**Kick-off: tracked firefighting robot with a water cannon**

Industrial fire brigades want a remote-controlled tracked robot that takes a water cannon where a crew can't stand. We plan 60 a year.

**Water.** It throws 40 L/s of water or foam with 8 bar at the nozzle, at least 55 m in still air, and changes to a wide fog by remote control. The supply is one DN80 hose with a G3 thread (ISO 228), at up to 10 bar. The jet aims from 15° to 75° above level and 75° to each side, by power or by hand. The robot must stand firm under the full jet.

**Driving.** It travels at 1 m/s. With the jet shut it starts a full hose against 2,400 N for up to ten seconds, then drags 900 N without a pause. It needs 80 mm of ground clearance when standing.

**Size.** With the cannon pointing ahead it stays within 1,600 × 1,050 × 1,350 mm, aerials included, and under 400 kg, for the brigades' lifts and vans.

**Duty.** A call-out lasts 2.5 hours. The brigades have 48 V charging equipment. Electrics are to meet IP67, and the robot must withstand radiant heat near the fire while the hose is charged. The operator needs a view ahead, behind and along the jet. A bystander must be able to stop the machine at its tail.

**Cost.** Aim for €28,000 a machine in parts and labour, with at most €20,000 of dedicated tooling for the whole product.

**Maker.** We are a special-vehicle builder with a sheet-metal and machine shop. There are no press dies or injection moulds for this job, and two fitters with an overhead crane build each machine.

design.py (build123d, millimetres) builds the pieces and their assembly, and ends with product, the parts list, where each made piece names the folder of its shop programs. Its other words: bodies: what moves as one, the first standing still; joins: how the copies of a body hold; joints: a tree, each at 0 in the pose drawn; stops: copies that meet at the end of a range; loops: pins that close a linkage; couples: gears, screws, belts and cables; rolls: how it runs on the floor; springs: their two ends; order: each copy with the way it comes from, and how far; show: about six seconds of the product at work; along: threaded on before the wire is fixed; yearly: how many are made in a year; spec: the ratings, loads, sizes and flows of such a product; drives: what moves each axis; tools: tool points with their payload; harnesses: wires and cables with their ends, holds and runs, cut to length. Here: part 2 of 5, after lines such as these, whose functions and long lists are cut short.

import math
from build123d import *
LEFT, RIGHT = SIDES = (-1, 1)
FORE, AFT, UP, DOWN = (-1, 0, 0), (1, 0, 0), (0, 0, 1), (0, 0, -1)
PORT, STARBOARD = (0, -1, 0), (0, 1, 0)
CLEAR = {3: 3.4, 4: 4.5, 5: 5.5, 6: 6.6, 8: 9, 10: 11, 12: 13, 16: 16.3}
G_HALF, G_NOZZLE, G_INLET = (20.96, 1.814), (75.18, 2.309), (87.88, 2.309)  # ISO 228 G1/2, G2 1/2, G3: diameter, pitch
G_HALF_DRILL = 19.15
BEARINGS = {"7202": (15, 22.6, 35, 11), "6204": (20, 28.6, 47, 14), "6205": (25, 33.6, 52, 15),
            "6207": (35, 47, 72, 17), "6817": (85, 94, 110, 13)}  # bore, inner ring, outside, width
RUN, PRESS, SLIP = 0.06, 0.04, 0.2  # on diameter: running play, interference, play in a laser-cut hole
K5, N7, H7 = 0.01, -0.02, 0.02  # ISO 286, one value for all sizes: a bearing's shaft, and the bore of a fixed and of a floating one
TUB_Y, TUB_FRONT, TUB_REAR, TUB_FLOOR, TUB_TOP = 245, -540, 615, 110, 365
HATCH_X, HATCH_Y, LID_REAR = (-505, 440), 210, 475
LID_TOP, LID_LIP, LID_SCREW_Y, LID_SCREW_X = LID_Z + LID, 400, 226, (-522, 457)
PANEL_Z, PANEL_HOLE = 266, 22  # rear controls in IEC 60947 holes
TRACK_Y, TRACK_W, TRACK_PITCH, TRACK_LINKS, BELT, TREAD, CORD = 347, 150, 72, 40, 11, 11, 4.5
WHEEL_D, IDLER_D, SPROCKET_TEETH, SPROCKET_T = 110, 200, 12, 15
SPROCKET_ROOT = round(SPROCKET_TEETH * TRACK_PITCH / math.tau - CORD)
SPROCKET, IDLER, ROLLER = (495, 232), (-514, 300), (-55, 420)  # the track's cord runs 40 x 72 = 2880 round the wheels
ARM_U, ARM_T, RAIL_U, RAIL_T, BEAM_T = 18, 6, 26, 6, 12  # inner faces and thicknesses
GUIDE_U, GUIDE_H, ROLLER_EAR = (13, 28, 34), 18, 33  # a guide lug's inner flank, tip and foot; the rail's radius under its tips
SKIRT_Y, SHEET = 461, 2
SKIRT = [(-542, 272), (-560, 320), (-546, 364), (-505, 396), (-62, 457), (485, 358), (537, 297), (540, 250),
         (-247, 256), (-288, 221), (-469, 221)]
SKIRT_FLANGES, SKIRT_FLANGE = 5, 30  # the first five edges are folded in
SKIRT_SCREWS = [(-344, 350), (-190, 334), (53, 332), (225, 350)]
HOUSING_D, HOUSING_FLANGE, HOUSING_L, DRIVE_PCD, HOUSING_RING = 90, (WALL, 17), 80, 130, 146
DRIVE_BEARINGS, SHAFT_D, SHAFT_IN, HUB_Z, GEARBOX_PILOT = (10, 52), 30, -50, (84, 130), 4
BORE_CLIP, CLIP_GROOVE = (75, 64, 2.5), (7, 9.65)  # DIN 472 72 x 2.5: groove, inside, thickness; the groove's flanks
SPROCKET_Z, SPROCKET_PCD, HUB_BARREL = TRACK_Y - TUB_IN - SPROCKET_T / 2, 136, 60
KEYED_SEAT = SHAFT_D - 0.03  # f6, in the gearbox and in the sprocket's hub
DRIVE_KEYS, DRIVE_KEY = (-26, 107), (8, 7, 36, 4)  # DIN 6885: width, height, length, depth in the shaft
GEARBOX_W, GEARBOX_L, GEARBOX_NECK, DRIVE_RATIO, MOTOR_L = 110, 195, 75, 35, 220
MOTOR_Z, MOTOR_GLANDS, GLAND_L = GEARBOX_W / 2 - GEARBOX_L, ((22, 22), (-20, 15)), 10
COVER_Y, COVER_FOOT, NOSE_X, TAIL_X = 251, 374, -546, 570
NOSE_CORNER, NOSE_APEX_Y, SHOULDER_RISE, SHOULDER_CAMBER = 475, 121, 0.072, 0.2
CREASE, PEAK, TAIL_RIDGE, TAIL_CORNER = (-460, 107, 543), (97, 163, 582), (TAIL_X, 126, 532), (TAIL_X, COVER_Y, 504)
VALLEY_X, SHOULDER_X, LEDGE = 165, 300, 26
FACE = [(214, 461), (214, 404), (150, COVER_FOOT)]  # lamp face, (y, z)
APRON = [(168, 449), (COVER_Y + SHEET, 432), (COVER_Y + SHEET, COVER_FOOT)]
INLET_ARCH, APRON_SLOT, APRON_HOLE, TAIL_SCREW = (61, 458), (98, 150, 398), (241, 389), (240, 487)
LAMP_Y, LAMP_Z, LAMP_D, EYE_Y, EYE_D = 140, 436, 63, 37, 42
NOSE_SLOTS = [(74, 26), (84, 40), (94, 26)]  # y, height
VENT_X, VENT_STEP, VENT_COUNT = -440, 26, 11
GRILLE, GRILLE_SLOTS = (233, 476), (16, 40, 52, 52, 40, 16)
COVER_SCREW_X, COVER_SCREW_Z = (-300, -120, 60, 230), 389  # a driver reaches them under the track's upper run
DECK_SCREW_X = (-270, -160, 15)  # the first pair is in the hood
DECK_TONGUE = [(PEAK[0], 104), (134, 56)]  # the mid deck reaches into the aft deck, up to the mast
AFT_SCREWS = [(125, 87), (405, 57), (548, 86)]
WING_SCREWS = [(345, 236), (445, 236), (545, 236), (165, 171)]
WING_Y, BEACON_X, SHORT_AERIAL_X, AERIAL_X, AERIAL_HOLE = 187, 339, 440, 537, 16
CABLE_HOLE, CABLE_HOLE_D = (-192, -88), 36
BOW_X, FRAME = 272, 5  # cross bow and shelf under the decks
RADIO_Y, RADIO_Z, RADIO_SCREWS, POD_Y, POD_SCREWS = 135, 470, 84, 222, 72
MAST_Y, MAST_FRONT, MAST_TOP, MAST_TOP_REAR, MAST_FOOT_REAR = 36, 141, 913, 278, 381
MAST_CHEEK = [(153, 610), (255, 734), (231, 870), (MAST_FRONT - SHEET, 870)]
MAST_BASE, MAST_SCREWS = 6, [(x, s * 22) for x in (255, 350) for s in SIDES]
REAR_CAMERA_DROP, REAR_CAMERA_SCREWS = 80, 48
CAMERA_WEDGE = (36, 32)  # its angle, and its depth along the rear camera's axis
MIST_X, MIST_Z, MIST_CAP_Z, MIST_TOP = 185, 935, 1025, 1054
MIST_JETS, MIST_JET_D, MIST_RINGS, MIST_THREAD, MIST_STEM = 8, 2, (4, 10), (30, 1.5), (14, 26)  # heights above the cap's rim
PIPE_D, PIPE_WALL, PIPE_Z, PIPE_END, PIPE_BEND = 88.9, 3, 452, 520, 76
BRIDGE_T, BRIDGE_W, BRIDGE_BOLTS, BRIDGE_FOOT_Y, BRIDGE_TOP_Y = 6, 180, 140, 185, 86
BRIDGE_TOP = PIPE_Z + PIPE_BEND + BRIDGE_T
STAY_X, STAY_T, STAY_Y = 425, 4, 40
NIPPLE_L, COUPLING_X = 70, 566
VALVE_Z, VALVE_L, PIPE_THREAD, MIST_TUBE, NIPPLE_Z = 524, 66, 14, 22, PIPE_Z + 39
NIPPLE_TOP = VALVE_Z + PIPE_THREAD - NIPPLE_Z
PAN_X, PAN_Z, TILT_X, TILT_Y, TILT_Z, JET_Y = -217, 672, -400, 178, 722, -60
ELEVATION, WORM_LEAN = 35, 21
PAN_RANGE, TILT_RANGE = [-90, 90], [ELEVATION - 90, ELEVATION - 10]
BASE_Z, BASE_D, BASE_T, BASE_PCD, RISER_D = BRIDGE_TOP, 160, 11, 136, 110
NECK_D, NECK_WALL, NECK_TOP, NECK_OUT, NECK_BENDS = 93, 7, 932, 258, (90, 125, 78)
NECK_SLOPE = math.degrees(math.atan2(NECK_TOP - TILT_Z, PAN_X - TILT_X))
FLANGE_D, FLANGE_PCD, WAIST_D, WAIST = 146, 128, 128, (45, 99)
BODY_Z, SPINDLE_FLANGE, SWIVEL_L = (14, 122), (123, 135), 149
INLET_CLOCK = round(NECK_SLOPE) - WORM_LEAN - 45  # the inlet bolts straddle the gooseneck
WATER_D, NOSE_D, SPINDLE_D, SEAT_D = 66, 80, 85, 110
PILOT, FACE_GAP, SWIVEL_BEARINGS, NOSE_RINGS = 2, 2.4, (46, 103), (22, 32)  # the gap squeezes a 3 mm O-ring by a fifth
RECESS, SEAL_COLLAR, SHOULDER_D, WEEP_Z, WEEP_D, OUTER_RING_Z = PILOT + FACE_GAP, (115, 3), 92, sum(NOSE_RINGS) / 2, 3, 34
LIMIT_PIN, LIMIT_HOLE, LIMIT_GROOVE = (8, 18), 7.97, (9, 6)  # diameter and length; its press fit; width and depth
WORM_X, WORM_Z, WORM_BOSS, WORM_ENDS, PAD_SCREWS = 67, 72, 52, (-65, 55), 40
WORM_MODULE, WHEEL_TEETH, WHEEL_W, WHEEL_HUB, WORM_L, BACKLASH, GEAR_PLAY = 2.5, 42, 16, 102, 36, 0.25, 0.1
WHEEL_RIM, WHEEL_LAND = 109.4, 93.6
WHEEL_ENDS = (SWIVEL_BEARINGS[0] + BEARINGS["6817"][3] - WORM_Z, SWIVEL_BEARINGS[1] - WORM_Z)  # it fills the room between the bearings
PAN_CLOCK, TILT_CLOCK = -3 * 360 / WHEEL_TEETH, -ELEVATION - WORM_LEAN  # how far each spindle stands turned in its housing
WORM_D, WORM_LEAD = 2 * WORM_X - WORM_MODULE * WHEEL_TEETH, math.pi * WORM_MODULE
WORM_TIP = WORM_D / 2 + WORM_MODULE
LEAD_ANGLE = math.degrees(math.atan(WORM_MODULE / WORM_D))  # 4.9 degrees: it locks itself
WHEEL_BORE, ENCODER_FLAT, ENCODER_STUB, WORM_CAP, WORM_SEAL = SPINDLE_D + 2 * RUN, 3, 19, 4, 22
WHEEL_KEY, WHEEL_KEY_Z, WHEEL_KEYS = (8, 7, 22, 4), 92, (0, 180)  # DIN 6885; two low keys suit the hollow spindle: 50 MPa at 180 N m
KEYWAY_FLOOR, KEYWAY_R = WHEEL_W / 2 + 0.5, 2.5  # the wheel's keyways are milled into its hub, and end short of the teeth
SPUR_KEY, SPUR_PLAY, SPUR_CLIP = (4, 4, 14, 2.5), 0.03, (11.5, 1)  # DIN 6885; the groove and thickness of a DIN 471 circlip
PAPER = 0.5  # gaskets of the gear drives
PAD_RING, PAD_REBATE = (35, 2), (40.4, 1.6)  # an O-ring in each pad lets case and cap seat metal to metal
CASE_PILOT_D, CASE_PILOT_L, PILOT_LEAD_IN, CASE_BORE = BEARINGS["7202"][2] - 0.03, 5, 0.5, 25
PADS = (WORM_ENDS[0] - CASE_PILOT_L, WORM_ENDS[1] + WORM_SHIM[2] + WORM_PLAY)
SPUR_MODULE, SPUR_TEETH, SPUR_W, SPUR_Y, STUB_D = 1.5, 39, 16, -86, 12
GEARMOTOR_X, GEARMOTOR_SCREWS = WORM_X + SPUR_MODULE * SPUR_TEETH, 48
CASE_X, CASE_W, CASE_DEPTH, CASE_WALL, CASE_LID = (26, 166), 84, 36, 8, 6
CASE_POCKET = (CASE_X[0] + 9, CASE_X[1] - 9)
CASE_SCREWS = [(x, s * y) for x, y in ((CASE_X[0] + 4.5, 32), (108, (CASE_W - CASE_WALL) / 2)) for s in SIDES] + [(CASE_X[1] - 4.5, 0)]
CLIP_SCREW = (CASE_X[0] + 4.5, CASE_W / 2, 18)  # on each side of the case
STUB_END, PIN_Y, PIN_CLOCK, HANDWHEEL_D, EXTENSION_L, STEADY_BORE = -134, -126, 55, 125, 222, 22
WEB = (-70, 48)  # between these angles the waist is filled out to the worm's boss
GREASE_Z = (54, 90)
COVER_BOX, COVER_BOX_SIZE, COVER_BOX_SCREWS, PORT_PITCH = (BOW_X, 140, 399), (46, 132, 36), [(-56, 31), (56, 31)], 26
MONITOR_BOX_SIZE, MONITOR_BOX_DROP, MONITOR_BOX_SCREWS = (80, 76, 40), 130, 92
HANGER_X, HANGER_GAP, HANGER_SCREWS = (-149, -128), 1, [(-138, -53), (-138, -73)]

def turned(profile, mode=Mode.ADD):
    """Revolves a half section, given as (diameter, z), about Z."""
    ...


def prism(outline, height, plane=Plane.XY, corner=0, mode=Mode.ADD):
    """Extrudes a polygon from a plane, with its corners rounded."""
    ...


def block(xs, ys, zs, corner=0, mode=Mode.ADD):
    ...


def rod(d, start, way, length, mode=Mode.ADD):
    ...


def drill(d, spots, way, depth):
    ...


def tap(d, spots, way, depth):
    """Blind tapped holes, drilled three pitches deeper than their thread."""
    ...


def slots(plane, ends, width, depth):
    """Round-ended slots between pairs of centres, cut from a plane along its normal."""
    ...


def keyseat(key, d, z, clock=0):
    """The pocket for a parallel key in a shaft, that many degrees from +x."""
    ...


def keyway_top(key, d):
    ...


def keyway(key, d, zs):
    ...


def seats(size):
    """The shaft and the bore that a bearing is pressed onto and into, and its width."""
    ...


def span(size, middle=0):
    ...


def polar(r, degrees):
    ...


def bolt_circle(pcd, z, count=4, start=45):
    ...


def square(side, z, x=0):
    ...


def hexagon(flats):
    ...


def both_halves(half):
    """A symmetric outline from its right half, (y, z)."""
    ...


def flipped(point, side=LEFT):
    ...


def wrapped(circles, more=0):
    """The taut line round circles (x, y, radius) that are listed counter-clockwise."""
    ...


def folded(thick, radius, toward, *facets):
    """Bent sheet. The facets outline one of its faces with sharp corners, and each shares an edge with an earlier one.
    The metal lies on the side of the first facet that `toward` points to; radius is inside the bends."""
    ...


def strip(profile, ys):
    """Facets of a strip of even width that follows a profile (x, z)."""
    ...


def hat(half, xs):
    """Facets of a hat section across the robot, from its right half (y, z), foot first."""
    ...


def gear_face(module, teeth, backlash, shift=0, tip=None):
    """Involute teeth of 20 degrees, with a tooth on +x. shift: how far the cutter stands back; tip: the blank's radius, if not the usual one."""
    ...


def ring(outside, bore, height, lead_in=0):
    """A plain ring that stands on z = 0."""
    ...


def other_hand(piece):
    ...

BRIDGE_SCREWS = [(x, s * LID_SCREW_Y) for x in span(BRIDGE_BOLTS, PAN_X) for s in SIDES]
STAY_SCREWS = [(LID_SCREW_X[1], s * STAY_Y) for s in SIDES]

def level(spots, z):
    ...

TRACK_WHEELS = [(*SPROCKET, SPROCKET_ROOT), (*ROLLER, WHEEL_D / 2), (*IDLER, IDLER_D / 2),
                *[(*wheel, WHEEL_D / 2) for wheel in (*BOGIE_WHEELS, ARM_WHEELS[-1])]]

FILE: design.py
def make_track():
    """A bought rubber track. Each link has two hooked tread blocks and two guide lugs; the sprocket bites between the links.
    The lugs meet the wheel discs after 2 mm of drift, and are then still 3 mm clear of rail and arms and 5 of the bogie beam."""
    line = wrapped(TRACK_WHEELS, CORD)
    first = line.param_at_point((SPROCKET[0] + SPROCKET_ROOT + CORD, SPROCKET[1], 0))

    def station(k):
        at = (first + k * TRACK_PITCH / line.length) % 1
        return Location(Plane(line.position_at(at), line.tangent_at(at), line.tangent_at(at).cross(Vector(UP))))

    def hook(z, grown):
        return Wire.make_polygon([(x + i * grown, y + j * grown, z) for x, y, i, j in (
            (14, 15, 1, -0.5), (14, 62, 1, 3), (2, 62, -1, 3), (2, 28, -1, 1), (-19, 28, -1, 1), (-19, 15, -1, -0.5))])

    def horn(z, half, outer):
        return Wire.make_polygon([(-half, GUIDE_U[0], z), (half, GUIDE_U[0], z), (half, outer, z), (-half, outer, z)])

    tread = Solid.make_loft([hook(0, 4), hook(BELT + TREAD - CORD + 0.5, 0)], ruled=True)
    guide = Solid.make_loft([horn(-1, 13, GUIDE_U[2]), horn(-CORD - GUIDE_H, 5, GUIDE_U[1])], ruled=True)
    link = [tread, guide, tread.mirror(Plane.XZ), guide.mirror(Plane.XZ)]
    window = Solid.make_box(32, 19, 22, Plane((-16, -9.5, -11)))
    with BuildPart() as part:
        extrude(Face(wrapped(TRACK_WHEELS, BELT), [wrapped(TRACK_WHEELS)]), TRACK_W / 2, both=True)
        add([station(k + 0.5) * lug for k in range(TRACK_LINKS) for lug in link])
        add([station(k) * window for k in range(TRACK_LINKS)], mode=Mode.SUBTRACT)
        extrude(Face(wrapped(TRACK_WHEELS, BELT + TREAD)), TRACK_W, both=True, mode=Mode.INTERSECT)
    return part.part


def make_right_skirt():
    flanges = []
    for a, b in zip(SKIRT[:SKIRT_FLANGES], SKIRT[1:]):
        a, b = (Vector(x, SKIRT_Y + SHEET, z) for x, z in (a, b))
        gap, width = (b - a).normalized() * 2, Vector(0, -SKIRT_FLANGE, 0)
        flanges.append([a + gap, b - gap, b - gap + width, a + gap + width])
    with BuildPart() as part:
        folded(SHEET, 2, PORT, [(x, SKIRT_Y + SHEET, z) for x, z in SKIRT], *flanges)
        drill(CLEAR[6], [(x, SKIRT_Y, z) for x, z in SKIRT_SCREWS], STARBOARD, SHEET)
    return part.part


def make_left_skirt():
    return other_hand(make_right_skirt())


def make_skirt_standoff():
    length = SKIRT_Y - TRACK_Y - RAIL_U - RAIL_T
    with BuildPart() as part:
        prism(hexagon(19), length)
        turned([(0, -18), (6.4, -18), (8, -17.2), (8, 0), (0, 0)])
        tap(6, [(0, 0, length)], DOWN, 18)
    return part.part


# ---------------------------------------------------------------- track drive

def make_drive_housing():
    """Its flange is bolted metal to metal on the wall; an O-ring in the rebate outside the screws keeps the water out.
    The sprocket's bearing is pressed to its floor. The other floats, 0.5 short of a circlip, so the wall's thickness doesn't load them."""
    (back, front), (_, seat, width) = HOUSING_FLANGE, seats("6207")
    floor, rim, free, (low, high) = DRIVE_BEARINGS[1] + width, HOUSING_RING + 10, BEARINGS["6207"][2] + H7, CLIP_GROOVE
    with BuildPart() as part:
        turned([(free, 1), (free + 2, 0), (HOUSING_D - 2, 0), (HOUSING_D, 1), (HOUSING_D, back), (HOUSING_RING, back), (HOUSING_RING, back + FACE_GAP),
                (rim, back + FACE_GAP), (rim, front - 1), (rim - 2, front),
                (HOUSING_D + 8, front), (HOUSING_D, front + 4), (HOUSING_D, HOUSING_L - 3), (HOUSING_D - 6, HOUSING_L),
                (63, HOUSING_L), (62, HOUSING_L - 1), (62, floor), (seat, floor), (seat, floor - width), (free, floor - width - 2),
                (free, high), (BORE_CLIP[0], high), (BORE_CLIP[0], low), (free, low)])
        drill(CLEAR[8], bolt_circle(DRIVE_PCD, back), UP, front - back)
    return part.part


def make_drive_shaft():
    (d, _, width), (first, second), end = seats("6207"), DRIVE_BEARINGS, HUB_Z[1] - 1
    seat = KEYED_SEAT
    with BuildPart() as part:
        turned([(0, SHAFT_IN), (seat - 2, SHAFT_IN), (seat, SHAFT_IN + 1), (seat, first - 1), (d - 1, first - 1), (d, first), (d, first + width),
                (d + 7, first + width), (d + 7, second), (d, second), (d, HUB_Z[0] - 1), (d - 1, HUB_Z[0]), (seat, HUB_Z[0]), (seat, end - 1),
                (seat - 2, end), (0, end)])
        for z in DRIVE_KEYS:
            keyseat(DRIVE_KEY, SHAFT_D, z)
        tap(10, [(0, 0, end)], DOWN, 24)
    return part.part


def make_sprocket_hub():
    (start, end), face = HUB_Z, SPROCKET_Z + SPROCKET_T
    with BuildPart() as part:
        turned([(SHAFT_D, start + 0.5), (SHAFT_D + 1, start), (HUB_BARREL - 2, start), (HUB_BARREL, start + 1), (HUB_BARREL, face),
                (SPROCKET_PCD + 22, face), (SPROCKET_PCD + 22, face + 7), (SPROCKET_PCD + 20, face + 8), (HUB_BARREL + 12, face + 8),
                (HUB_BARREL, end), (SHAFT_D, end)])
        keyway(DRIVE_KEY, SHAFT_D, HUB_Z)
        drill(CLEAR[8], bolt_circle(SPROCKET_PCD, face, 6, 0), UP, 8)
    return part.part


def make_sprocket():
    with BuildPart() as part:
        with BuildSketch():
            Circle(SPROCKET_ROOT)
            with PolarLocations(SPROCKET_ROOT, SPROCKET_TEETH):
                Polygon((-2, -14), (5, -11), (10, -6), (10, 6), (5, 11), (-2, 14), align=None)
        extrude(amount=SPROCKET_T)
        drill(HUB_BARREL + SLIP, [(0, 0)], UP, SPROCKET_T)
        drill(32, bolt_circle(202, 0, SPROCKET_TEETH, 15), UP, SPROCKET_T)
        drill(8, bolt_circle(SPROCKET_PCD, 0, 6, 0), UP, SPROCKET_T)
    return part.part


def make_hub_washer():
    return ring(46, CLEAR[10], 6)


def neck_plane(offset=0):
    """The gearbox's motor flange, with z toward the motor."""
    return Plane((-GEARBOX_NECK - offset, 0, MOTOR_Z), x_dir=UP, z_dir=FORE)


def neck_screws(offset=0):
    return [neck_plane(offset).from_local_coords(p) for p in bolt_circle(DRIVE_PCD, 0)]


def make_gearbox_case():
    """A bought right-angle planetary gearbox. Its pilot centres it in the drive housing."""
    half = GEARBOX_W / 2
    with BuildPart() as part:
        block(span(GEARBOX_W), span(GEARBOX_W), (-22, 0), 8)
        rod(GEARBOX_W - 4, (0, 0, -22), DOWN, 70)
        block((-GEARBOX_NECK, half), span(GEARBOX_W), span(GEARBOX_W, MOTOR_Z), 2)
        turned([(62, 0), (71.95, 0), (71.95, GEARBOX_PILOT), (62, GEARBOX_PILOT)])
        drill(45.1, [(0, 0, 0)], DOWN, 58)
        drill(80.2, [(0, 0, -58)], DOWN, 26)
        drill(8, bolt_circle(DRIVE_PCD, 0), DOWN, 18)
        drill(32.1, [neck_plane().origin], AFT, 85)
        drill(32.2, [(0, 0, 0)], DOWN, -MOTOR_Z - 10)
        drill(50.2, [neck_plane(-30).origin], AFT, 14)
        drill(8, neck_screws(), AFT, 18)
    return part.part


def make_gearbox_output():
    with BuildPart() as part:
        turned([(0, MOTOR_Z + 16.2), (32, MOTOR_Z + 16.2), (32, -83.9), (80, -83.9), (80, -58.1), (45, -58.1), (45, 0), (SHAFT_D, 0),
                (SHAFT_D, SHAFT_IN - 2), (0, SHAFT_IN - 2)])
        keyway(DRIVE_KEY, SHAFT_D, (SHAFT_IN, 0))
    return part.part


def make_gearbox_input():
    with BuildPart() as part:
        turned([(0, -84.8), (32, -84.8), (32, -43.9), (50, -43.9), (50, -30.1), (32, -30.1), (32, -2), (19, -2), (19, -42), (0, -42)])
        block((0, 12.3), span(6), (-42, 0), mode=Mode.SUBTRACT)
    return part.part


def make_track_motor():
    """A bought brushless motor of frame 110, with brake and Hall sensors under its end cover."""
    with BuildPart() as part:
        block(span(GEARBOX_W), span(GEARBOX_W), (0, 12), 8)
        prism(both_halves([(25, -55), (55, -25), (55, 25), (25, 55)]), 150, Plane.XY.offset(12))
        turned([(0, 162), (100, 162), (100, MOTOR_L - 4), (92, MOTOR_L), (0, MOTOR_L)])
        for x, d in MOTOR_GLANDS:
            prism(hexagon(d), GLAND_L, Plane((x, 0, MOTOR_L)))
        drill(19.1, [(0, 0, 0)], UP, 160.2)
        drill(51, [(0, 0, 40)], UP, 90)
        drill(CLEAR[8], bolt_circle(DRIVE_PCD, 0), UP, 12)
    return part.part


def make_track_rotor():
    with BuildPart() as part:
        rod(19, (0, 0, -40), UP, 200)
        rod(50, (0, 0, 40.1), UP, 89.8)
        block((0, 12), span(6), (-37, -7))
    return part.part


# ---------------------------------------------------------------- cover

def sloped(a, b, c):
    """The plane through three points, facing up, with its x along a to b."""
    along, normal = Vector(b) - Vector(a), (Vector(b) - Vector(a)).cross(Vector(c) - Vector(a))
    return Plane(a, x_dir=along, z_dir=normal * math.copysign(1, normal.Z))


def on(plane, x, y):
    """The point of a sloping plane above (x, y)."""
    origin, normal = plane.origin, plane.z_dir
    return Vector(x, y, origin.Z - ((x - origin.X) * normal.X + (y - origin.Y) * normal.Y) / normal.Z)


def crossing(first, second, x):
    """The point at x of the line where two sloping planes meet."""
    middle, beside = (on(first, x, y).Z - on(second, x, y).Z for y in (0, 1))
    return on(first, x, middle / (middle - beside))


def local(plane, points):
    return [tuple(plane.to_local_coords(Vector(p)))[:2] for p in points]


def whole(half):
    """A symmetric facet from its right half."""
    return [*half, *[flipped(p) for p in reversed(half)]]


def pierce(plane, d, spots, depth=SHEET):
    drill(d, [on(plane, x, y) - plane.z_dir * depth for x, y in spots], plane.z_dir, 2 * depth)


def pairs(spots):
    return [(x, s * y) for x, y in spots for s in SIDES]


SHOULDER = Plane((NOSE_X, COVER_Y, NOSE_CORNER), z_dir=(-SHOULDER_RISE, SHOULDER_CAMBER, 1))
FORE_DECK = sloped(CREASE, flipped(CREASE), PEAK)
AFT_DECK = sloped((PEAK[0], 0, PEAK[2]), (TAIL_X, 0, TAIL_RIDGE[2]), PEAK)
WING = sloped(PEAK, TAIL_RIDGE, TAIL_CORNER)
APEX = on(SHOULDER.offset(SHEET), NOSE_X - SHEET, NOSE_APEX_Y)
RIDGE = [on(FORE_DECK.offset(-SHEET), *p[:2]) for p in (CREASE, PEAK)]
VALLEY_START = on(SHOULDER.offset(SHEET), NOSE_X + 4, NOSE_APEX_Y)
VENT = sloped(*RIDGE, VALLEY_START)
VALLEY_END = crossing(VENT, SHOULDER.offset(SHEET), VALLEY_X)
GUSSET_CORNERS = [VALLEY_END + AFT, on(SHOULDER.offset(SHEET), SHOULDER_X - 8, COVER_Y - 5), RIDGE[1] + AFT]
GUSSET = sloped(*GUSSET_CORNERS)


def ridge(x):
    return RIDGE[0] + (RIDGE[1] - RIDGE[0]) * ((x - CREASE[0]) / (PEAK[0] - CREASE[0]))


DECK_SCREWS = pairs([(x, ridge(x).Y - 16) for x in DECK_SCREW_X])


def make_right_cover_side():
    """The wall, its shoulder, a ledge for the wing and a flange for the tail plate."""
    under, edge = WING.offset(-SHEET), TAIL_X - SHEET
    front, peak, step, rear = (on(plane, x, COVER_Y) for plane, x in ((SHOULDER, NOSE_X), (SHOULDER, SHOULDER_X - 4), (under, SHOULDER_X), (under, edge)))
    relief = [(p.X, COVER_Y, peak.Z - 5) for p in (peak, step)]
    with BuildPart() as part:
        folded(SHEET, 2, STARBOARD, [(NOSE_X, COVER_Y, COVER_FOOT), front, peak, *relief, step, rear, (edge, COVER_Y, COVER_FOOT)],
               [front, peak, on(SHOULDER, peak.X, COVER_Y - 5), on(SHOULDER, VALLEY_X, VALLEY_END.Y - 6), on(SHOULDER, NOSE_X, NOSE_APEX_Y - 1)],
               [step, on(under, edge - 2, COVER_Y), on(under, edge - 2, COVER_Y - LEDGE), on(under, step.X, COVER_Y - LEDGE)],
               *strip([(edge, COVER_FOOT), (edge, TAIL_SCREW[1] + 10)], (COVER_Y, TAIL_SCREW[0] - 9)))
        drill(CLEAR[5], [(TAIL_X, *TAIL_SCREW)], FORE, SHEET)
        rows = [(GRILLE[1] + 9 * (k - 2.5), length) for k, length in enumerate(GRILLE_SLOTS)]
        slots(Plane.XZ.offset(-COVER_Y - SHEET), [[(x, z) for x in span(length - 4, GRILLE[0])] for z, length in rows], 4, SHEET)
        drill(CLEAR[5], [(x, COVER_Y, COVER_SCREW_Z) for x in COVER_SCREW_X], STARBOARD, SHEET)
        pierce(WING, CLEAR[5], WING_SCREWS[:3])
    return part.part


def make_left_cover_side():
    return other_hand(make_right_cover_side())


def make_right_vent_panel():
    """The slotted facet between shoulder and deck, with a ledge for the deck."""
    start, end, under = ridge(CREASE[0] + 10), ridge(PEAK[0] - 10), FORE_DECK.offset(-SHEET)
    feet = [crossing(VENT, SHOULDER.offset(SHEET), VENT_X + k * VENT_STEP) for k in range(VENT_COUNT)]
    with BuildPart() as part:
        folded(SHEET, 2, UP, [VALLEY_START, *RIDGE, VALLEY_END], [start, end, on(under, end.X, end.Y - LEDGE), on(under, start.X, start.Y - LEDGE)])
        slots(VENT, [local(VENT, [foot + (ridge(foot.X) - foot) * f for f in (0.25, 0.62)]) for foot in feet], 7, SHEET)
        pierce(FORE_DECK, CLEAR[5], DECK_SCREWS[1::2])
    return part.part


def make_left_vent_panel():
    return other_hand(make_right_vent_panel())


def make_cover_gusset():
    with BuildPart() as part:
        prism(local(GUSSET, GUSSET_CORNERS), SHEET, corner=0.6)
    return part.part


def nose_openings():
    x = NOSE_X - 2 * SHEET
    drill(LAMP_D + 0.5, [(x, s * LAMP_Y, LAMP_Z) for s in SIDES], AFT, 2 * SHEET)
    drill(EYE_D + 0.5, [(x, s * EYE_Y, LAMP_Z) for s in SIDES], AFT, 2 * SHEET)
    slots(Plane.YZ.offset(x), [[(s * y, z) for z in span(high - 4, LAMP_Z + 4)] for y, high in NOSE_SLOTS for s in SIDES], 4, 2 * SHEET)


def make_nose_plate():
    with BuildPart() as part:
        prism(both_halves([(COVER_Y + SHEET, TUB_TOP + 1), (COVER_Y + SHEET, NOSE_CORNER + 1), (NOSE_APEX_Y + 8, APEX.Z - 2)]), SHEET,
              Plane.YZ.offset(NOSE_X - SHEET), 2)
        nose_openings()
    return part.part


def riser_opening():
    pierce(FORE_DECK, RISER_D + 6, [(PAN_X, 0)])


def make_hood():
    """Lamp face, brow and the deck ahead of the riser."""
    with BuildPart() as part:
        folded(SHEET, 2, UP, whole([APEX, CREASE]), whole([APEX, *[(APEX.X, y, z) for y, z in FACE]]),
               whole([CREASE, on(FORE_DECK, PAN_X - 0.5, ridge(PAN_X).Y)]))
        nose_openings()
        riser_opening()
        pierce(FORE_DECK, CLEAR[5], DECK_SCREWS[:2])
    return part.part


def make_mid_deck():
    with BuildPart() as part:
        folded(SHEET, 2, UP, whole([on(FORE_DECK, x, ridge(x).Y) for x in (PAN_X + 0.5, PEAK[0])]), whole([on(AFT_DECK, *p) for p in DECK_TONGUE]))
        riser_opening()
        pierce(FORE_DECK, CABLE_HOLE_D, [CABLE_HOLE])
        slots(FORE_DECK, [local(FORE_DECK, [on(FORE_DECK, *CABLE_HOLE), on(FORE_DECK, PAN_X, 0)])], 10, SHEET)  # the loom is laid in through it
        pierce(FORE_DECK, CLEAR[5], DECK_SCREWS[2:])
    return part.part


def inlet_opening(x, thick):
    radius, z = INLET_ARCH
    slots(Plane.YZ.offset(x), [((0, z), (0, TUB_TOP - radius))], 2 * radius, thick)


def make_aft_deck():
    """The deck round the mast, folded down into an apron over the hose inlet."""
    x = TAIL_X + SHEET
    edge, (inner, outer, z) = on(AFT_DECK, x, TAIL_RIDGE[1] - 0.7), APRON_SLOT
    with BuildPart() as part:
        folded(SHEET, 2, UP, whole([on(AFT_DECK, PEAK[0] + 0.5, PEAK[1] - 0.5), edge]), whole([edge, *[(x, *p) for p in APRON]]))
        prism(local(AFT_DECK, whole([on(AFT_DECK, at, MAST_Y + 7) for at in (PEAK[0] - 10, MAST_FOOT_REAR + 5)])), SHEET, AFT_DECK, 2, Mode.SUBTRACT)
        root, tip = (Vector(at + 1.5, y) for at, y in DECK_TONGUE)
        prism(local(AFT_DECK, whole([on(AFT_DECK, p.X, p.Y) for p in (root - (tip - root) * 0.2, tip + (tip - root) * 0.5)])), SHEET, AFT_DECK, mode=Mode.SUBTRACT)
        inlet_opening(x, SHEET)
        slots(Plane.YZ.offset(x), [((s * inner, z), (s * outer, z)) for s in SIDES], CLEAR[5], SHEET)
        drill(7, [(x, s * APRON_HOLE[0], APRON_HOLE[1]) for s in SIDES], AFT, SHEET)
        pierce(AFT_DECK, CLEAR[5], pairs(AFT_SCREWS))
    return part.part


def make_right_wing():
    edge, rear = COVER_Y + SHEET, TAIL_X + SHEET - 0.3
    with BuildPart() as part:
        prism(local(WING, [on(WING, PEAK[0] + 3, PEAK[1]), on(WING, rear, TAIL_RIDGE[1]), on(WING, rear, edge), on(WING, SHOULDER_X + 16, edge)]), SHEET, WING, 1)
        pierce(WING, CLEAR[5], WING_SCREWS)
        pierce(WING, PANEL_HOLE + 0.3, [(BEACON_X, WING_Y)])
        pierce(WING, AERIAL_HOLE + 0.3, [(AERIAL_X, WING_Y)])
    return part.part


def make_left_wing():
    with BuildPart() as part:
        add(make_right_wing())
        pierce(WING, AERIAL_HOLE + 0.3, [(SHORT_AERIAL_X, WING_Y)])
        mirror(about=Plane.XZ, mode=Mode.REPLACE)
    return part.part


def make_tail_plate():
    top = [tuple(on(WING.offset(-0.3), TAIL_X + SHEET, y))[1:] for y in (COVER_Y + SHEET, TAIL_RIDGE[1] + 8)]
    with BuildPart() as part:
        prism(both_halves([(COVER_Y + SHEET, COVER_FOOT), *top]), SHEET, Plane.YZ.offset(TAIL_X), 2)
        inlet_opening(TAIL_X, SHEET)
        slots(Plane.YZ.offset(TAIL_X), [((s * y, 456), (s * (y - 14), 486)) for y in range(182, 240, 11) for s in SIDES], 5, SHEET)
        drill(CLEAR[5], [(TAIL_X, s * y, z) for y, z in (APRON_SLOT[1:], TAIL_SCREW) for s in SIDES], AFT, SHEET)
    return part.part


def deck_window(xs, ys, depth):
    prism(local(AFT_DECK, [on(AFT_DECK, xs[i], ys[j]) for i, j in ((0, 0), (1, 0), (1, 1), (0, 1))]), 2 * depth, AFT_DECK.offset(-depth), 6, Mode.SUBTRACT)


def mast_openings(depth):
    """For the mist valve, and for the rear camera's cable."""
    deck_window((MIST_X - 30, MIST_X + 58), span(56), depth)
    pierce(AFT_DECK, 30, [(BOW_X + 38, 0)], depth)


def make_mast_shelf():
    """It lies under the aft deck and the wings, and carries the mast."""
    front, rear = (crossing(AFT_DECK, WING, x) for x in (PEAK[0] + 14, TAIL_X))
    start = crossing(AFT_DECK, WING, PEAK[0] + 55)
    with BuildPart() as part:
        ledge = [start, rear, on(WING, rear.X, rear.Y + 24), on(WING, start.X, start.Y + 24)]
        folded(FRAME, 8, DOWN, whole([front, rear]), ledge, [flipped(p) for p in ledge])
        mast_openings(FRAME)
        deck_window((425, 532), span(224), FRAME)
        for s in SIDES:
            deck_window((150, 255), span(70, s * 95), FRAME)
        pierce(AFT_DECK, 5, pairs(AFT_SCREWS), FRAME)
        pierce(AFT_DECK, CLEAR[6], MAST_SCREWS, FRAME)
        for s in SIDES:
            drill(5, [flipped(on(WING, *WING_SCREWS[3]), s)], flipped(-WING.z_dir, s), FRAME)
    return part.part


def make_cover_bow():
    top = on(AFT_DECK.offset(-FRAME), BOW_X + FRAME, 0).Z
    with BuildPart() as part:
        prism(both_halves([(COVER_Y, 420), (COVER_Y, 525), (COVER_Y - 30, 528), (135, top)]), FRAME, Plane.YZ.offset(BOW_X), 2)
        inlet_opening(BOW_X, FRAME)
        drill(4, [(BOW_X, s * y, RADIO_Z) for y in span(RADIO_SCREWS, RADIO_Y) for s in SIDES], AFT, FRAME)
        drill(4, [(BOW_X, s * POD_Y, z) for z in span(POD_SCREWS, GRILLE[1]) for s in SIDES], AFT, FRAME)
        drill(4, [Vector(COVER_BOX) + (0, y, z) for y, z in COVER_BOX_SCREWS], AFT, FRAME)
    return part.part


# ---------------------------------------------------------------- mast

MAST_TOE, MAST_HEEL = ((x, on(AFT_DECK, x, 0).Z) for x in (MAST_FRONT - SHEET, MAST_FOOT_REAR))
MAST_BACK = sloped((MAST_TOP_REAR, 0, MAST_TOP + SHEET), (MAST_HEEL[0], 0, MAST_HEEL[1]), (MAST_HEEL[0], 1, MAST_HEEL[1]))
MAST_OUTLINE = [(MAST_TOE[0], MAST_TOP + SHEET), (MAST_TOP_REAR, MAST_TOP + SHEET), MAST_HEEL, MAST_TOE]


def make_mast_side():
    with BuildPart() as part:
        prism(MAST_OUTLINE, SHEET, corner=3)
    return part.part


def make_mast_cheek():
    """A doubler that stiffens the mast's foot, back and head."""
    with BuildPart() as part:
        prism([*MAST_OUTLINE, (MAST_TOE[0], MAST_CHEEK[0][1]), *MAST_CHEEK], SHEET, corner=1.5)
    return part.part


def make_mast_front():
    with BuildPart() as part:
        folded(SHEET, 2, FORE, *strip([(MAST_FRONT, MAST_TOE[1]), (MAST_FRONT, MAST_TOP), (MAST_TOP_REAR, MAST_TOP)], span(2 * MAST_Y)))
        drill(30, [(MIST_X, 0, MAST_TOP)], UP, SHEET)
    return part.part


def make_mast_tie():
    """It joins the toes of the two cheeks."""
    with BuildPart() as part:
        block(span(2 * MAST_Y + 4 * SHEET), (MAST_TOE[1] + 0.5, MAST_CHEEK[0][1]), (0, SHEET), 1.5)
    return part.part


def make_mast_back():
    with BuildPart() as part:
        block((0, math.dist(MAST_OUTLINE[1], MAST_HEEL)), span(2 * MAST_Y + 4 * SHEET), (0, SHEET), 1.5)
        slots(Plane.XY, [((REAR_CAMERA_DROP - 8, 0), (REAR_CAMERA_DROP + 8, 0))], EYE_D + 2, SHEET)  # the barrel passes aslant
    return part.part


def make_camera_wedge():
    """It turns the rear camera from 16 degrees above level to 20 below. The middle of its sloping face is at the origin."""
    angle, depth = CAMERA_WEDGE
    half = 35
    rise = half * math.tan(math.radians(angle))
    with BuildPart() as part:
        prism([(-half, 0), (-half, -depth - rise), (half, rise - depth), (half, 0)], 62, Plane.XZ.offset(-31))
        drill(EYE_D + 1, [(0, 0, 0)], DOWN, 2 * depth)
        tap(4, square(REAR_CAMERA_SCREWS, 0), DOWN, 9)
    return part.part


def make_mast_base():
    with BuildPart() as part:
        prism(local(AFT_DECK, whole([on(AFT_DECK, x, MAST_Y) for x in (MAST_FRONT, MAST_FOOT_REAR - 3)])), MAST_BASE, AFT_DECK, 3)
        mast_openings(MAST_BASE)
        pierce(AFT_DECK, 6, MAST_SCREWS, MAST_BASE)
    return part.part


# ---------------------------------------------------------------- waterway and mist line

def make_feed_pipe():
    with BuildPart() as part:
        rod(PIPE_D, (PAN_X + PIPE_BEND, 0, 0), AFT, PIPE_END - PAN_X - PIPE_BEND)
        drill(PIPE_D - 2 * PIPE_WALL, [(PAN_X, 0, 0)], AFT, PIPE_END - PAN_X)
        drill(MIST_TUBE + SLIP, [(MIST_X, 0, 0)], UP, PIPE_D)
    return part.part


def make_pipe_elbow():
    """A bought short-radius butt-weld elbow, about the centre of its bend."""
    with BuildPart() as part:
        with BuildSketch():
            with Locations((-PIPE_BEND, 0)):
                Circle(PIPE_D / 2)
                Circle(PIPE_D / 2 - PIPE_WALL, mode=Mode.SUBTRACT)
        revolve(axis=Axis((0, 0, 0), PORT), revolution_arc=90)
    return part.part


def make_inlet_nipple():
    d, bore = G_INLET[0], 76
    with BuildPart() as part:
        turned([(PIPE_D - 2 * PIPE_WALL, 0), (PIPE_D, 0), (PIPE_D, NIPPLE_L - 32), (d, NIPPLE_L - 31), (d, NIPPLE_L - 2), (d - 4, NIPPLE_L),
                (bore, NIPPLE_L), (bore, 14)])
    return part.part


def make_hose_coupling():
    """A bought DN80 fire hose coupling with its sealing washer."""
    seat = PIPE_END + NIPPLE_L - COUPLING_X
    with BuildPart() as part:
        turned([(G_INLET[0], 0), (102, 0), (104, 2), (104, 30), (92, 34), (92, 48), (100, 48), (100, 56), (88, 58), (88, 68), (94, 68),
                (94, 78), (88, 84), (78, 84), (76, 80), (76, seat), (G_INLET[0], seat)])
    return part.part

def make_monitor_bridge():
    """It takes the jet's reaction to the tub's walls."""
    top = BRIDGE_TOP - BRIDGE_T
    with BuildPart() as part:
        folded(BRIDGE_T, 9, UP, *hat([(LID_SCREW_Y + 15, LID_TOP), (BRIDGE_FOOT_Y, LID_TOP), (BRIDGE_TOP_Y, top)], span(BRIDGE_W, PAN_X)))
        drill(6, level(HANGER_SCREWS, top), UP, BRIDGE_T)
        drill(CLEAR[8], level(BRIDGE_SCREWS, LID_TOP), UP, BRIDGE_T)
        drill(PIPE_D - 2 * PIPE_WALL, [(PAN_X, 0, top)], UP, BRIDGE_T)
        drill(CLEAR[10], [Vector(PAN_X, 0) + p for p in bolt_circle(BASE_PCD, top)], UP, BRIDGE_T)
    return part.part


# The outside of the bridge's left leg, with its origin under the deck's cable hole and its y uphill
BRIDGE_LEG = Plane((CABLE_HOLE[0], -BRIDGE_TOP_Y, BRIDGE_TOP - BRIDGE_T), x_dir=AFT,
                   z_dir=(0, LID_TOP + BRIDGE_T - BRIDGE_TOP, BRIDGE_FOOT_Y - BRIDGE_TOP_Y)).offset(BRIDGE_T)
HANGER = BRIDGE_LEG.offset(HANGER_GAP)
MONITOR_BOX_SEAT = HANGER.location * Pos(0, -MONITOR_BOX_DROP, STAY_T)


def make_box_hanger():
    """The monitor's junction box hangs on it, and comes off with the monitor by two screws on top of the bridge."""
    front, rear = (crossing(Plane.XY.offset(BRIDGE_TOP), HANGER, x) for x in HANGER_X)
    (neck, back), (foot, top), tip = (x - CABLE_HOLE[0] for x in HANGER_X), span(50, -MONITOR_BOX_DROP), -MONITOR_BOX_SCREWS / 2 - 8
    with BuildPart() as part:
        folded(STAY_T, 5, UP, [front, rear, *[(x, HANGER_SCREWS[0][1] + 8, BRIDGE_TOP) for x in reversed(HANGER_X)]],
               [front, rear, *[HANGER.from_local_coords((x, y, 0)) for x, y in ((back, foot), (tip, foot), (tip, top), (neck, top))]])
        drill(CLEAR[6], level(HANGER_SCREWS, BRIDGE_TOP), UP, STAY_T)
        drill(4, [HANGER.from_local_coords((x, -MONITOR_BOX_DROP, 0)) for x in span(MONITOR_BOX_SCREWS)], HANGER.z_dir, STAY_T)
    return part.part


def make_pipe_stay():
    with BuildPart() as part:
        folded(STAY_T, 5, UP, *strip([(LID_REAR, LID_TOP), (STAY_X, LID_TOP), (STAY_X, PIPE_Z - 10)], span(2 * STAY_Y + 30)))
        drill(PIPE_D + SLIP, [(STAY_X, 0, PIPE_Z)], AFT, STAY_T)
        drill(CLEAR[8], level(STAY_SCREWS, LID_TOP), UP, STAY_T)
    return part.part


def pipe_end(z, way):
    """Half section of a G1/2 end on the tube, from the outside to the bore."""
    d = G_HALF[0]
    return [(MIST_TUBE, z - way * (PIPE_THREAD + 6)), (d, z - way * (PIPE_THREAD + 5)), (d, z - way * 1.5), (d - 3, z), (14, z)]


def make_mist_nipple():
    with BuildPart() as part:
        turned([(14, 0), (MIST_TUBE, 0), *pipe_end(NIPPLE_TOP, 1)])
    return part.part


def make_mist_valve():
    d = G_HALF[0]
    with BuildPart() as part:
        block(span(30), span(30), (0, VALVE_L), 6)
        block((15, 36), span(32), (14, 52), 3)
        drill(14, [(0, 0, 0)], UP, VALVE_L)
        drill(d, [(0, 0, 0), (0, 0, VALVE_L - PIPE_THREAD)], UP, PIPE_THREAD)
    return part.part


MIST_PIPE_Z = VALVE_Z + VALVE_L - PIPE_THREAD
MIST_PIPE_L = MIST_Z + PIPE_THREAD - MIST_PIPE_Z


def make_mist_pipe():
    with BuildPart() as part:
        turned([*reversed(pipe_end(0, -1)), *pipe_end(MIST_PIPE_L, 1)])
    return part.part


def mist_jets():
    """The height and the direction of each jet."""
    return [(MIST_CAP_Z - MIST_Z + MIST_RINGS[k % 2], Vector(polar(1, 180 * (k + 0.5) / MIST_JETS))) for k in range(2 * MIST_JETS)]


def make_mist_body():
    """Two staggered rings of jets leave its stem under the cap: 1.4 L/s at 8 bar."""
    top, d = MIST_CAP_Z - MIST_Z, MIST_THREAD[0]
    neck, end = (top + z for z in MIST_STEM)
    with BuildPart() as part:
        turned([(G_HALF[0], 0), (38, 0), (48, 6), (48, 22), (52, 24), (52, 30), (50, 31), (50, 62), (44, 68), (44, top - 3), (40, top), (d - 3, top),
                (d - 3, neck), (d, neck), (d, end - 1), (d - 2, end), (G_HALF_DRILL, end), (G_HALF_DRILL, PIPE_THREAD + 4), (G_HALF[0], PIPE_THREAD + 4)])
        for z, way in mist_jets():
            drill(MIST_JET_D, [(0, 0, z)], way, d)
    return part.part


def make_mist_cap():
    """The jets burst into fans on the two cones of its underside. The steep one (60 degrees down) wets the deck round the mast,
    the flat one (35 degrees) the monitor, the nose and the tracks."""
    high, d, (neck, end) = MIST_TOP - MIST_CAP_Z, MIST_THREAD[0], MIST_STEM
    with BuildPart() as part:
        turned([(d + 2, neck), (40, 7), (60, 0), (68, 0), (70, 1), (70, high - 1.5), (67, high), (0, high), (0, end), (d, end), (d, neck)])
    return part.part


# ---------------------------------------------------------------- monitor

PAN = Plane((PAN_X, 0, PAN_Z), x_dir=AFT, z_dir=UP)
# The pan swivel stands on its spindle, so that its housing, motor and handwheel turn with the gooseneck and keep clear of the outlet
PAN_SWIVEL = Plane(PAN.offset(SWIVEL_L).origin, x_dir=AFT, z_dir=DOWN)
TILT = Plane((TILT_X, TILT_Y, TILT_Z), x_dir=Vector(UP).rotate(Axis.Y, -WORM_LEAN), z_dir=PORT)
JET = Plane((TILT_X, JET_Y, TILT_Z), x_dir=Vector(UP).rotate(Axis.Y, ELEVATION), z_dir=Vector(FORE).rotate(Axis.Y, ELEVATION))
OUTLET_T = SWIVEL_L - SPINDLE_FLANGE[1]
# The gooseneck's own frame: origin on the tilt axis, x up its slope, and the big loop in z = 0
NECK = Plane((TILT_X, 0, TILT_Z), x_dir=Vector(AFT).rotate(Axis.Y, -NECK_SLOPE), z_dir=Vector(UP).rotate(Axis.Y, -NECK_SLOPE))
NECK_RISE = math.hypot(PAN_X - TILT_X, NECK_TOP - TILT_Z)
# Flange faces, with z into the casting
NECK_FOOT = Plane(NECK.location.inverse() * PAN.offset(SPINDLE_FLANGE[1]).location)
NECK_END = Plane(NECK.location.inverse() * TILT.offset(BODY_Z[0]).location * Rot(0, 0, INLET_CLOCK) * Rot(180, 0, 0))
ELBOW_FACE = Plane((0, TILT_Y - SPINDLE_FLANGE[1] - JET_Y, 0), x_dir=AFT, z_dir=PORT)
DRAIN, DRAIN_D = Plane((-58, 229, 0), z_dir=FORE), 42


def make_monitor_base():
    top = PAN_Z + BODY_Z[0] - BASE_Z
    with BuildPart() as part:
        turned([(82, FACE_GAP), (SEAT_D, FACE_GAP), (SEAT_D, 0), (BASE_D - 2, 0), (BASE_D, 1), (BASE_D, BASE_T), (RISER_D, BASE_T),
                (RISER_D, top - BODY_Z[0]), (FLANGE_D, top - BODY_Z[0]),
                (FLANGE_D, top - 1), (FLANGE_D - 2, top), (SEAT_D + 1, top), (SEAT_D, top - 0.5), (SEAT_D, top - RECESS), (78, top - RECESS), (78, 12)])
        drill(CLEAR[10], bolt_circle(BASE_PCD, 0), UP, BASE_T)
        drill(CLEAR[8], bolt_circle(FLANGE_PCD, top, start=45 - PAN_CLOCK), DOWN, BODY_Z[0])
    return part.part


def worm_plane(y):
    """Square to the worm, on the swivel's axis; z points to the gear case."""
    return Plane((0, y, WORM_Z), x_dir=AFT, z_dir=PORT)


def pad_screws(y):
    return [worm_plane(y).from_local_coords(p) for p in square(PAD_SCREWS, 0, WORM_X)]


GREASE_WAY, NIPPLE_WAY = ((*polar(1, degrees), 0) for degrees in (228, 80))


def swivel_casting(stock=0):
    """The solid housing; the worm's boss has a degree of draft each way, and stock on its ends."""
    (foot, top), middle = BODY_Z, WORM_BOSS + 2.5
    with BuildPart() as part:
        turned([(0, foot), (FLANGE_D - 2, foot), (FLANGE_D, foot + 1), (FLANGE_D, WAIST[0] - 4), (WAIST_D, WAIST[0]), (WAIST_D, WAIST[1]),
                (FLANGE_D, WAIST[1] + 4), (FLANGE_D, top - 1), (FLANGE_D - 2, top), (0, top)])
        with BuildSketch(worm_plane(0), mode=Mode.PRIVATE) as boss:
            with Locations((WORM_X, 0)):
                RectangleRounded(middle, middle, 6)
        for y in PADS:
            extrude(boss.sketch, -y - math.copysign(stock, y), taper=1)
        add(Solid.make_cylinder(FLANGE_D / 2, WAIST[1] - WAIST[0] + 8, Plane((0, 0, WAIST[0] - 4), polar(1, WEB[0]), UP), WEB[1] - WEB[0]))
    return part.part


def limit_arc(clock, travel):
    """The angles of the round ends of the groove in which the spindle's limit pin runs."""
    play = math.degrees((LIMIT_GROOVE[0] - LIMIT_PIN[0]) / FLANGE_PCD)
    return clock + travel[0] + play, clock + travel[1] - play


PAN_ARC, TILT_ARC = limit_arc(-PAN_CLOCK, PAN_RANGE), limit_arc(TILT_CLOCK, TILT_RANGE)


def swivel_housing(inlet_clock, arc):
    """The thin bearings slide into an H7 bore, between its lip and the seal ring. An O-ring that runs in the lip keeps the weather out,
    and a weep hole lets out what passes the first water seal."""
    (foot, top), (collar, deep), lip = BODY_Z, SEAL_COLLAR, SWIVEL_BEARINGS[1] + BEARINGS["6817"][3]
    with BuildPart() as part:
        add(swivel_casting())
        turned([(0, foot), (collar + SLIP, foot), (collar + SLIP, foot + deep), (SEAT_D + 1, foot + deep), (SEAT_D, foot + deep + 0.5),
                (SEAT_D, lip), (103, lip), (103, lip + 1), (SHOULDER_D, lip + 1), (SHOULDER_D, top - 0.8), (SHOULDER_D + 1.2, top), (0, top)],
               Mode.SUBTRACT)
        with BuildSketch(Plane.XY.offset(top), mode=Mode.PRIVATE) as groove:
            SlotArc(Edge.make_three_point_arc(*[polar(FLANGE_PCD / 2, a) for a in (arc[0], sum(arc) / 2, arc[1])]), LIMIT_GROOVE[0])
        extrude(groove.sketch, LIMIT_GROOVE[1], dir=DOWN, mode=Mode.SUBTRACT)
        drill(BEARINGS["7202"][2] + H7, [(WORM_X, PADS[1], WORM_Z)], PORT, PADS[1] - PADS[0])
        for y, way in zip(PADS, (STARBOARD, PORT)):
            drill(PAD_REBATE[0], [(WORM_X, y, WORM_Z)], way, PAD_REBATE[1])
        tap(8, bolt_circle(FLANGE_PCD, foot, start=inlet_clock), UP, 16)
        tap(5, pad_screws(PADS[0]), STARBOARD, 11)
        tap(5, pad_screws(PADS[1]), PORT, 11)
        drill(6, [(0, 0, z) for z in GREASE_Z], GREASE_WAY, FLANGE_D / 2)
        drill(6, [(0, 0, WORM_Z)], NIPPLE_WAY, FLANGE_D / 2)
        drill(WEEP_D, [(0, 0, WEEP_Z)], FORE, FLANGE_D)
    return part.part


def make_swivel_housing():
    return swivel_housing(INLET_CLOCK, TILT_ARC)


def make_pan_housing():
    return other_hand(swivel_housing(45, PAN_ARC))


def ring_groove(d, root, z):
    """Half section of the groove for an O-ring of 3 mm cord."""
    return [(d, z - 2), (root, z - 2), (root, z + 2), (d, z + 2)]


def make_spindle():
    (under, face), nose, neck, clip = SPINDLE_FLANGE, NOSE_D - 0.2, SHOULDER_D - 0.4, SWIVEL_BEARINGS[0]
    d, _, width = seats("6817")
    shoulder, pilot = SWIVEL_BEARINGS[1] + width, SEAT_D - 0.1
    with BuildPart() as part:
        turned([(WATER_D, BODY_Z[0]), (nose - 2, BODY_Z[0]), (nose, BODY_Z[0] + 2), *[p for z in NOSE_RINGS for p in ring_groove(nose, NOSE_D - 5, z)],
                (nose, clip - 7), (d - 1, clip - 7), (d, clip - 6.5), (d, clip - 3.1), (81.5, clip - 3.1), (81.5, clip),
                (d, clip), (d, shoulder), (neck, shoulder), *ring_groove(neck, SHOULDER_D - 5, under - 3), (neck, under), (FLANGE_D - 2, under), (FLANGE_D, under + 1),
                (FLANGE_D, face - 1), (FLANGE_D - 2, face), (pilot, face), (pilot, face + PILOT - 0.5), (pilot - 1, face + PILOT), (WATER_D, face + PILOT)])
        for clock in WHEEL_KEYS:
            keyseat(WHEEL_KEY, SPINDLE_D, WHEEL_KEY_Z, clock)
        drill(8, bolt_circle(FLANGE_PCD, under), UP, face - under)
        drill(LIMIT_HOLE, [(FLANGE_PCD / 2, 0, under)], UP, face - under)
    return part.part


def make_seal_ring():
    """The O-rings run in it. Its collar leads the water's thrust into the housing, and leaves the bearings 0.2 of end play.
    A hole between the O-rings leads to a groove that meets the housing's weep hole."""
    face, top, d, (collar, thick) = BODY_Z[0], SWIVEL_BEARINGS[0] - 0.2, SEAT_D - 0.1, SEAL_COLLAR
    foot = face - PILOT
    with BuildPart() as part:
        turned([(NOSE_D, foot), (d - 1, foot), (d, foot + 0.5), (d, face), (collar, face), (collar, face + thick), (d, face + thick),
                *ring_groove(d, SEAT_D - 3, WEEP_Z), *ring_groove(d, SEAT_D - 5, OUTER_RING_Z),
                (d, top - 0.5), (d - 1, top), (103, top), (103, top - 7.5), (NOSE_D + 2, top - 7.5), (NOSE_D, top - 10.5)])
        drill(WEEP_D, [(0, 0, WEEP_Z)], FORE, SEAT_D)
    return part.part


def throat(radius, z):
    """How far a circle of that radius round the worm falls back from the wheel, at z from the wheel's middle."""
    return radius - math.sqrt(radius ** 2 - z ** 2)


def wheel_blank():
    """Half section of the worm wheel; its lands touch only the bearings' inner rings."""
    (foot, top), half = WHEEL_ENDS, WHEEL_W / 2
    return [(WHEEL_BORE, foot), (WHEEL_LAND, foot), (WHEEL_LAND, -half), (WHEEL_RIM, -half), (WHEEL_RIM, half), (WHEEL_HUB, half),
            (WHEEL_HUB, top - 1), (WHEEL_LAND, top - 1), (WHEEL_LAND, top), (WHEEL_BORE, top)]


def make_worm_wheel():
    """Its throated teeth wrap the worm and bear along lines. Two share the load, and bend with 68 MPa in work and 110 at the drive's peak.
    The keys lie in its hub, so the rim under the teeth is whole, and 1.2 times as thick as they are deep."""
    twist = math.degrees(math.tan(math.radians(LEAD_ANGLE)) / (WORM_MODULE * WHEEL_TEETH / 2))
    sections = [Pos(0, 0, z) * Rot(0, 0, twist * z) * gear_face(WORM_MODULE, WHEEL_TEETH, GEAR_PLAY, throat(WORM_TIP, z), WHEEL_RIM / 2 + 0.2)
                for z in (k * WHEEL_W / 4 for k in range(-2, 3))]
    with BuildPart() as part:
        add(Solid.make_loft([section.outer_wire() for section in sections]))
        rod(WHEEL_HUB, (0, 0, WHEEL_W / 2), UP, WHEEL_ENDS[1])
        rod(WHEEL_LAND + 1, (0, 0, 0), DOWN, WHEEL_W)
        turned(wheel_blank(), Mode.INTERSECT)
        block(span(2 * (keyway_top(WHEEL_KEY, SPINDLE_D) + KEYWAY_R)), span(WHEEL_KEY[0]), (KEYWAY_FLOOR, WHEEL_ENDS[1]), KEYWAY_R, Mode.SUBTRACT)
    return part.part


def worm_groove(r):
    """The width of the worm's groove at a radius."""
    return WORM_LEAD / 2 + BACKLASH + 2 * (r - WORM_D / 2) * math.tan(math.radians(20))


def worm_blank():
    """Along z, with the handwheel's end up and the encoder's stub down."""
    (d, _, width), top, foot = seats("7202"), -WORM_ENDS[0], -WORM_ENDS[1]
    tip, end, seat, clip, (groove, thick) = 2 * WORM_TIP, foot - ENCODER_STUB, STUB_D - SPUR_PLAY, SPUR_W - SPUR_Y, SPUR_CLIP
    with BuildPart() as part:
        turned([(0, end), (7, end), (8 - RUN, end + 0.5), (8 - RUN, foot), (d - 1, foot), (d, foot + 0.5), (d, foot + width), (20, foot + width),
                (20, -WORM_L / 2 - 5), (tip, -WORM_L / 2), (tip, WORM_L / 2), (20, WORM_L / 2 + 5), (20, top - width), (d, top - width),
                (d, -SPUR_Y - 0.5), (d - 1, -SPUR_Y), (seat, -SPUR_Y), (seat, clip), (groove, clip), (groove, clip + thick + 0.1),
                (seat, clip + thick + 0.1), (seat, -STUB_END - 1), (STUB_D - 2, -STUB_END), (0, -STUB_END)])
    return part.part


def cross_hole(z, clock=0):
    drill(4, [(*polar(-20, clock), z)], polar(1, clock), 40)


def make_worm():
    root, out = WORM_D / 2 - 1.25 * WORM_MODULE, WORM_D / 2 + 1.25 * WORM_MODULE
    section = Face(Wire.make_polygon([(r, 0, s * worm_groove(r) / 2) for r, s in ((root, -1), (out, -1), (out, 1), (root, 1))]))
    turn = Solid.sweep(section, Wire([Edge.make_helix(WORM_LEAD, WORM_LEAD, WORM_D / 2)]), is_frenet=True)
    with BuildPart() as part:
        add(worm_blank())
        for k in range(-5, 4):
            add(Pos(0, 0, (k + 0.75) * WORM_LEAD) * Rot(0, 0, 90) * turn, mode=Mode.SUBTRACT)
        keyseat(SPUR_KEY, STUB_D, SPUR_W / 2 - SPUR_Y)
        cross_hole(-PIN_Y, PIN_CLOCK)
        block((ENCODER_FLAT, 4), span(8), (-WORM_ENDS[1] - ENCODER_STUB, -WORM_ENDS[1] - WORM_CAP), mode=Mode.SUBTRACT)
    return part.part


def make_spur_gear():
    with BuildPart() as part:
        extrude(gear_face(SPUR_MODULE, SPUR_TEETH, GEAR_PLAY), SPUR_W, dir=UP)
        drill(STUB_D, [(0, 0)], UP, SPUR_W)
        keyway(SPUR_KEY, STUB_D, (0, SPUR_W))
        drill(5, [(0, -17), (0, 17)], UP, SPUR_W)  # for two screws that jack it off its shaft
    return part.part


def make_gear_case():
    """Its pilot holds the worm's bearing in and centres the case on it, so the spur gears' centre distance is the case's own."""
    with BuildPart() as part:
        block(CASE_X, span(CASE_W), (0, CASE_DEPTH), 4)
        rod(CASE_PILOT_D, (WORM_X, 0, 0), DOWN, CASE_PILOT_L)
        chamfer(part.edges().sort_by(Axis.Z)[0], PILOT_LEAD_IN)
        block(CASE_POCKET, span(CASE_W - 2 * CASE_WALL), (CASE_WALL, CASE_DEPTH), 9, Mode.SUBTRACT)
        drill(CASE_BORE, level([(WORM_X, 0), (GEARMOTOR_X, 0)], CASE_WALL), DOWN, CASE_WALL + CASE_PILOT_L)
        drill(CLEAR[5], square(PAD_SCREWS, 0, WORM_X) + square(GEARMOTOR_SCREWS, 0, GEARMOTOR_X), UP, CASE_WALL)
        tap(4, level(CASE_SCREWS, CASE_DEPTH), DOWN, 12)
        for s in SIDES:
            tap(4, [flipped(CLIP_SCREW, s)], (0, -s, 0), 8)
    return part.part


def square_gasket(side, bore, screws):
    with BuildPart() as part:
        block(span(side), span(side), (0, PAPER), 5)
        drill(bore, [(0, 0)], UP, PAPER)
        drill(CLEAR[5], square(screws, 0), UP, PAPER)
    return part.part


def make_pad_gasket():
    return square_gasket(WORM_BOSS, 32, PAD_SCREWS)


def make_motor_gasket():
    return square_gasket(60, 25.5, GEARMOTOR_SCREWS)


def make_case_gasket():
    with BuildPart() as part:
        block(CASE_X, span(CASE_W), (0, PAPER), 4)
        block(CASE_POCKET, span(CASE_W - 2 * CASE_WALL), (0, PAPER), 9, Mode.SUBTRACT)
        drill(CLEAR[4], CASE_SCREWS, UP, PAPER)
    return part.part


def make_worm_cap():
    """It takes the worm's thrust off the encoder."""
    with BuildPart() as part:
        block(span(WORM_BOSS), span(WORM_BOSS), (0, WORM_CAP), 5)
        drill(26, [(0, 0)], UP, WORM_CAP)
        drill(CLEAR[5], square(PAD_SCREWS, 0), UP, WORM_CAP)
    return part.part


def make_gear_lid():
    with BuildPart() as part:
        block(CASE_X, span(CASE_W), (0, CASE_LID), 4)
        drill(WORM_SEAL, [(WORM_X, 0)], UP, CASE_LID)
        drill(CLEAR[4], CASE_SCREWS, UP, CASE_LID)
    return part.part


def make_handwheel_shaft():
    """It takes the tilt handwheel out behind the gooseneck. The first pin is at the origin."""
    with BuildPart() as part:
        turned([(STUB_D, -10), (19, -10), (20, -9.5), (20, 16), (STUB_D - RUN, 20), (STUB_D - RUN, EXTENSION_L + 7), (STUB_D - 2, EXTENSION_L + 8),
                (0, EXTENSION_L + 8), (0, 10), (STUB_D, 10)])
        cross_hole(0)
        cross_hole(EXTENSION_L)
    return part.part


STEADY = TILT.to_local_coords(Vector(PAN_X, TILT_Y - WORM_Z, NECK_TOP))


def make_shaft_steady():
    reach = STEADY.X - WORM_X - NECK_D / 2
    with BuildPart() as part:
        block((-17, reach), span(34), span(6), 3)
        drill(STEADY_BORE, [(0, 0, -3)], UP, 6)
    return part.part


def make_steady_bush():
    """A flange on one side of the steady, and a barb on the other."""
    d, bore = STEADY_BORE, STUB_D + 0.5
    with BuildPart() as part:
        turned([(bore, 0), (d - 1, 0), (d + 0.7, 2), (d, 2), (d, 8), (d + 4, 8), (d + 4, 10), (bore, 10)])
    return part.part
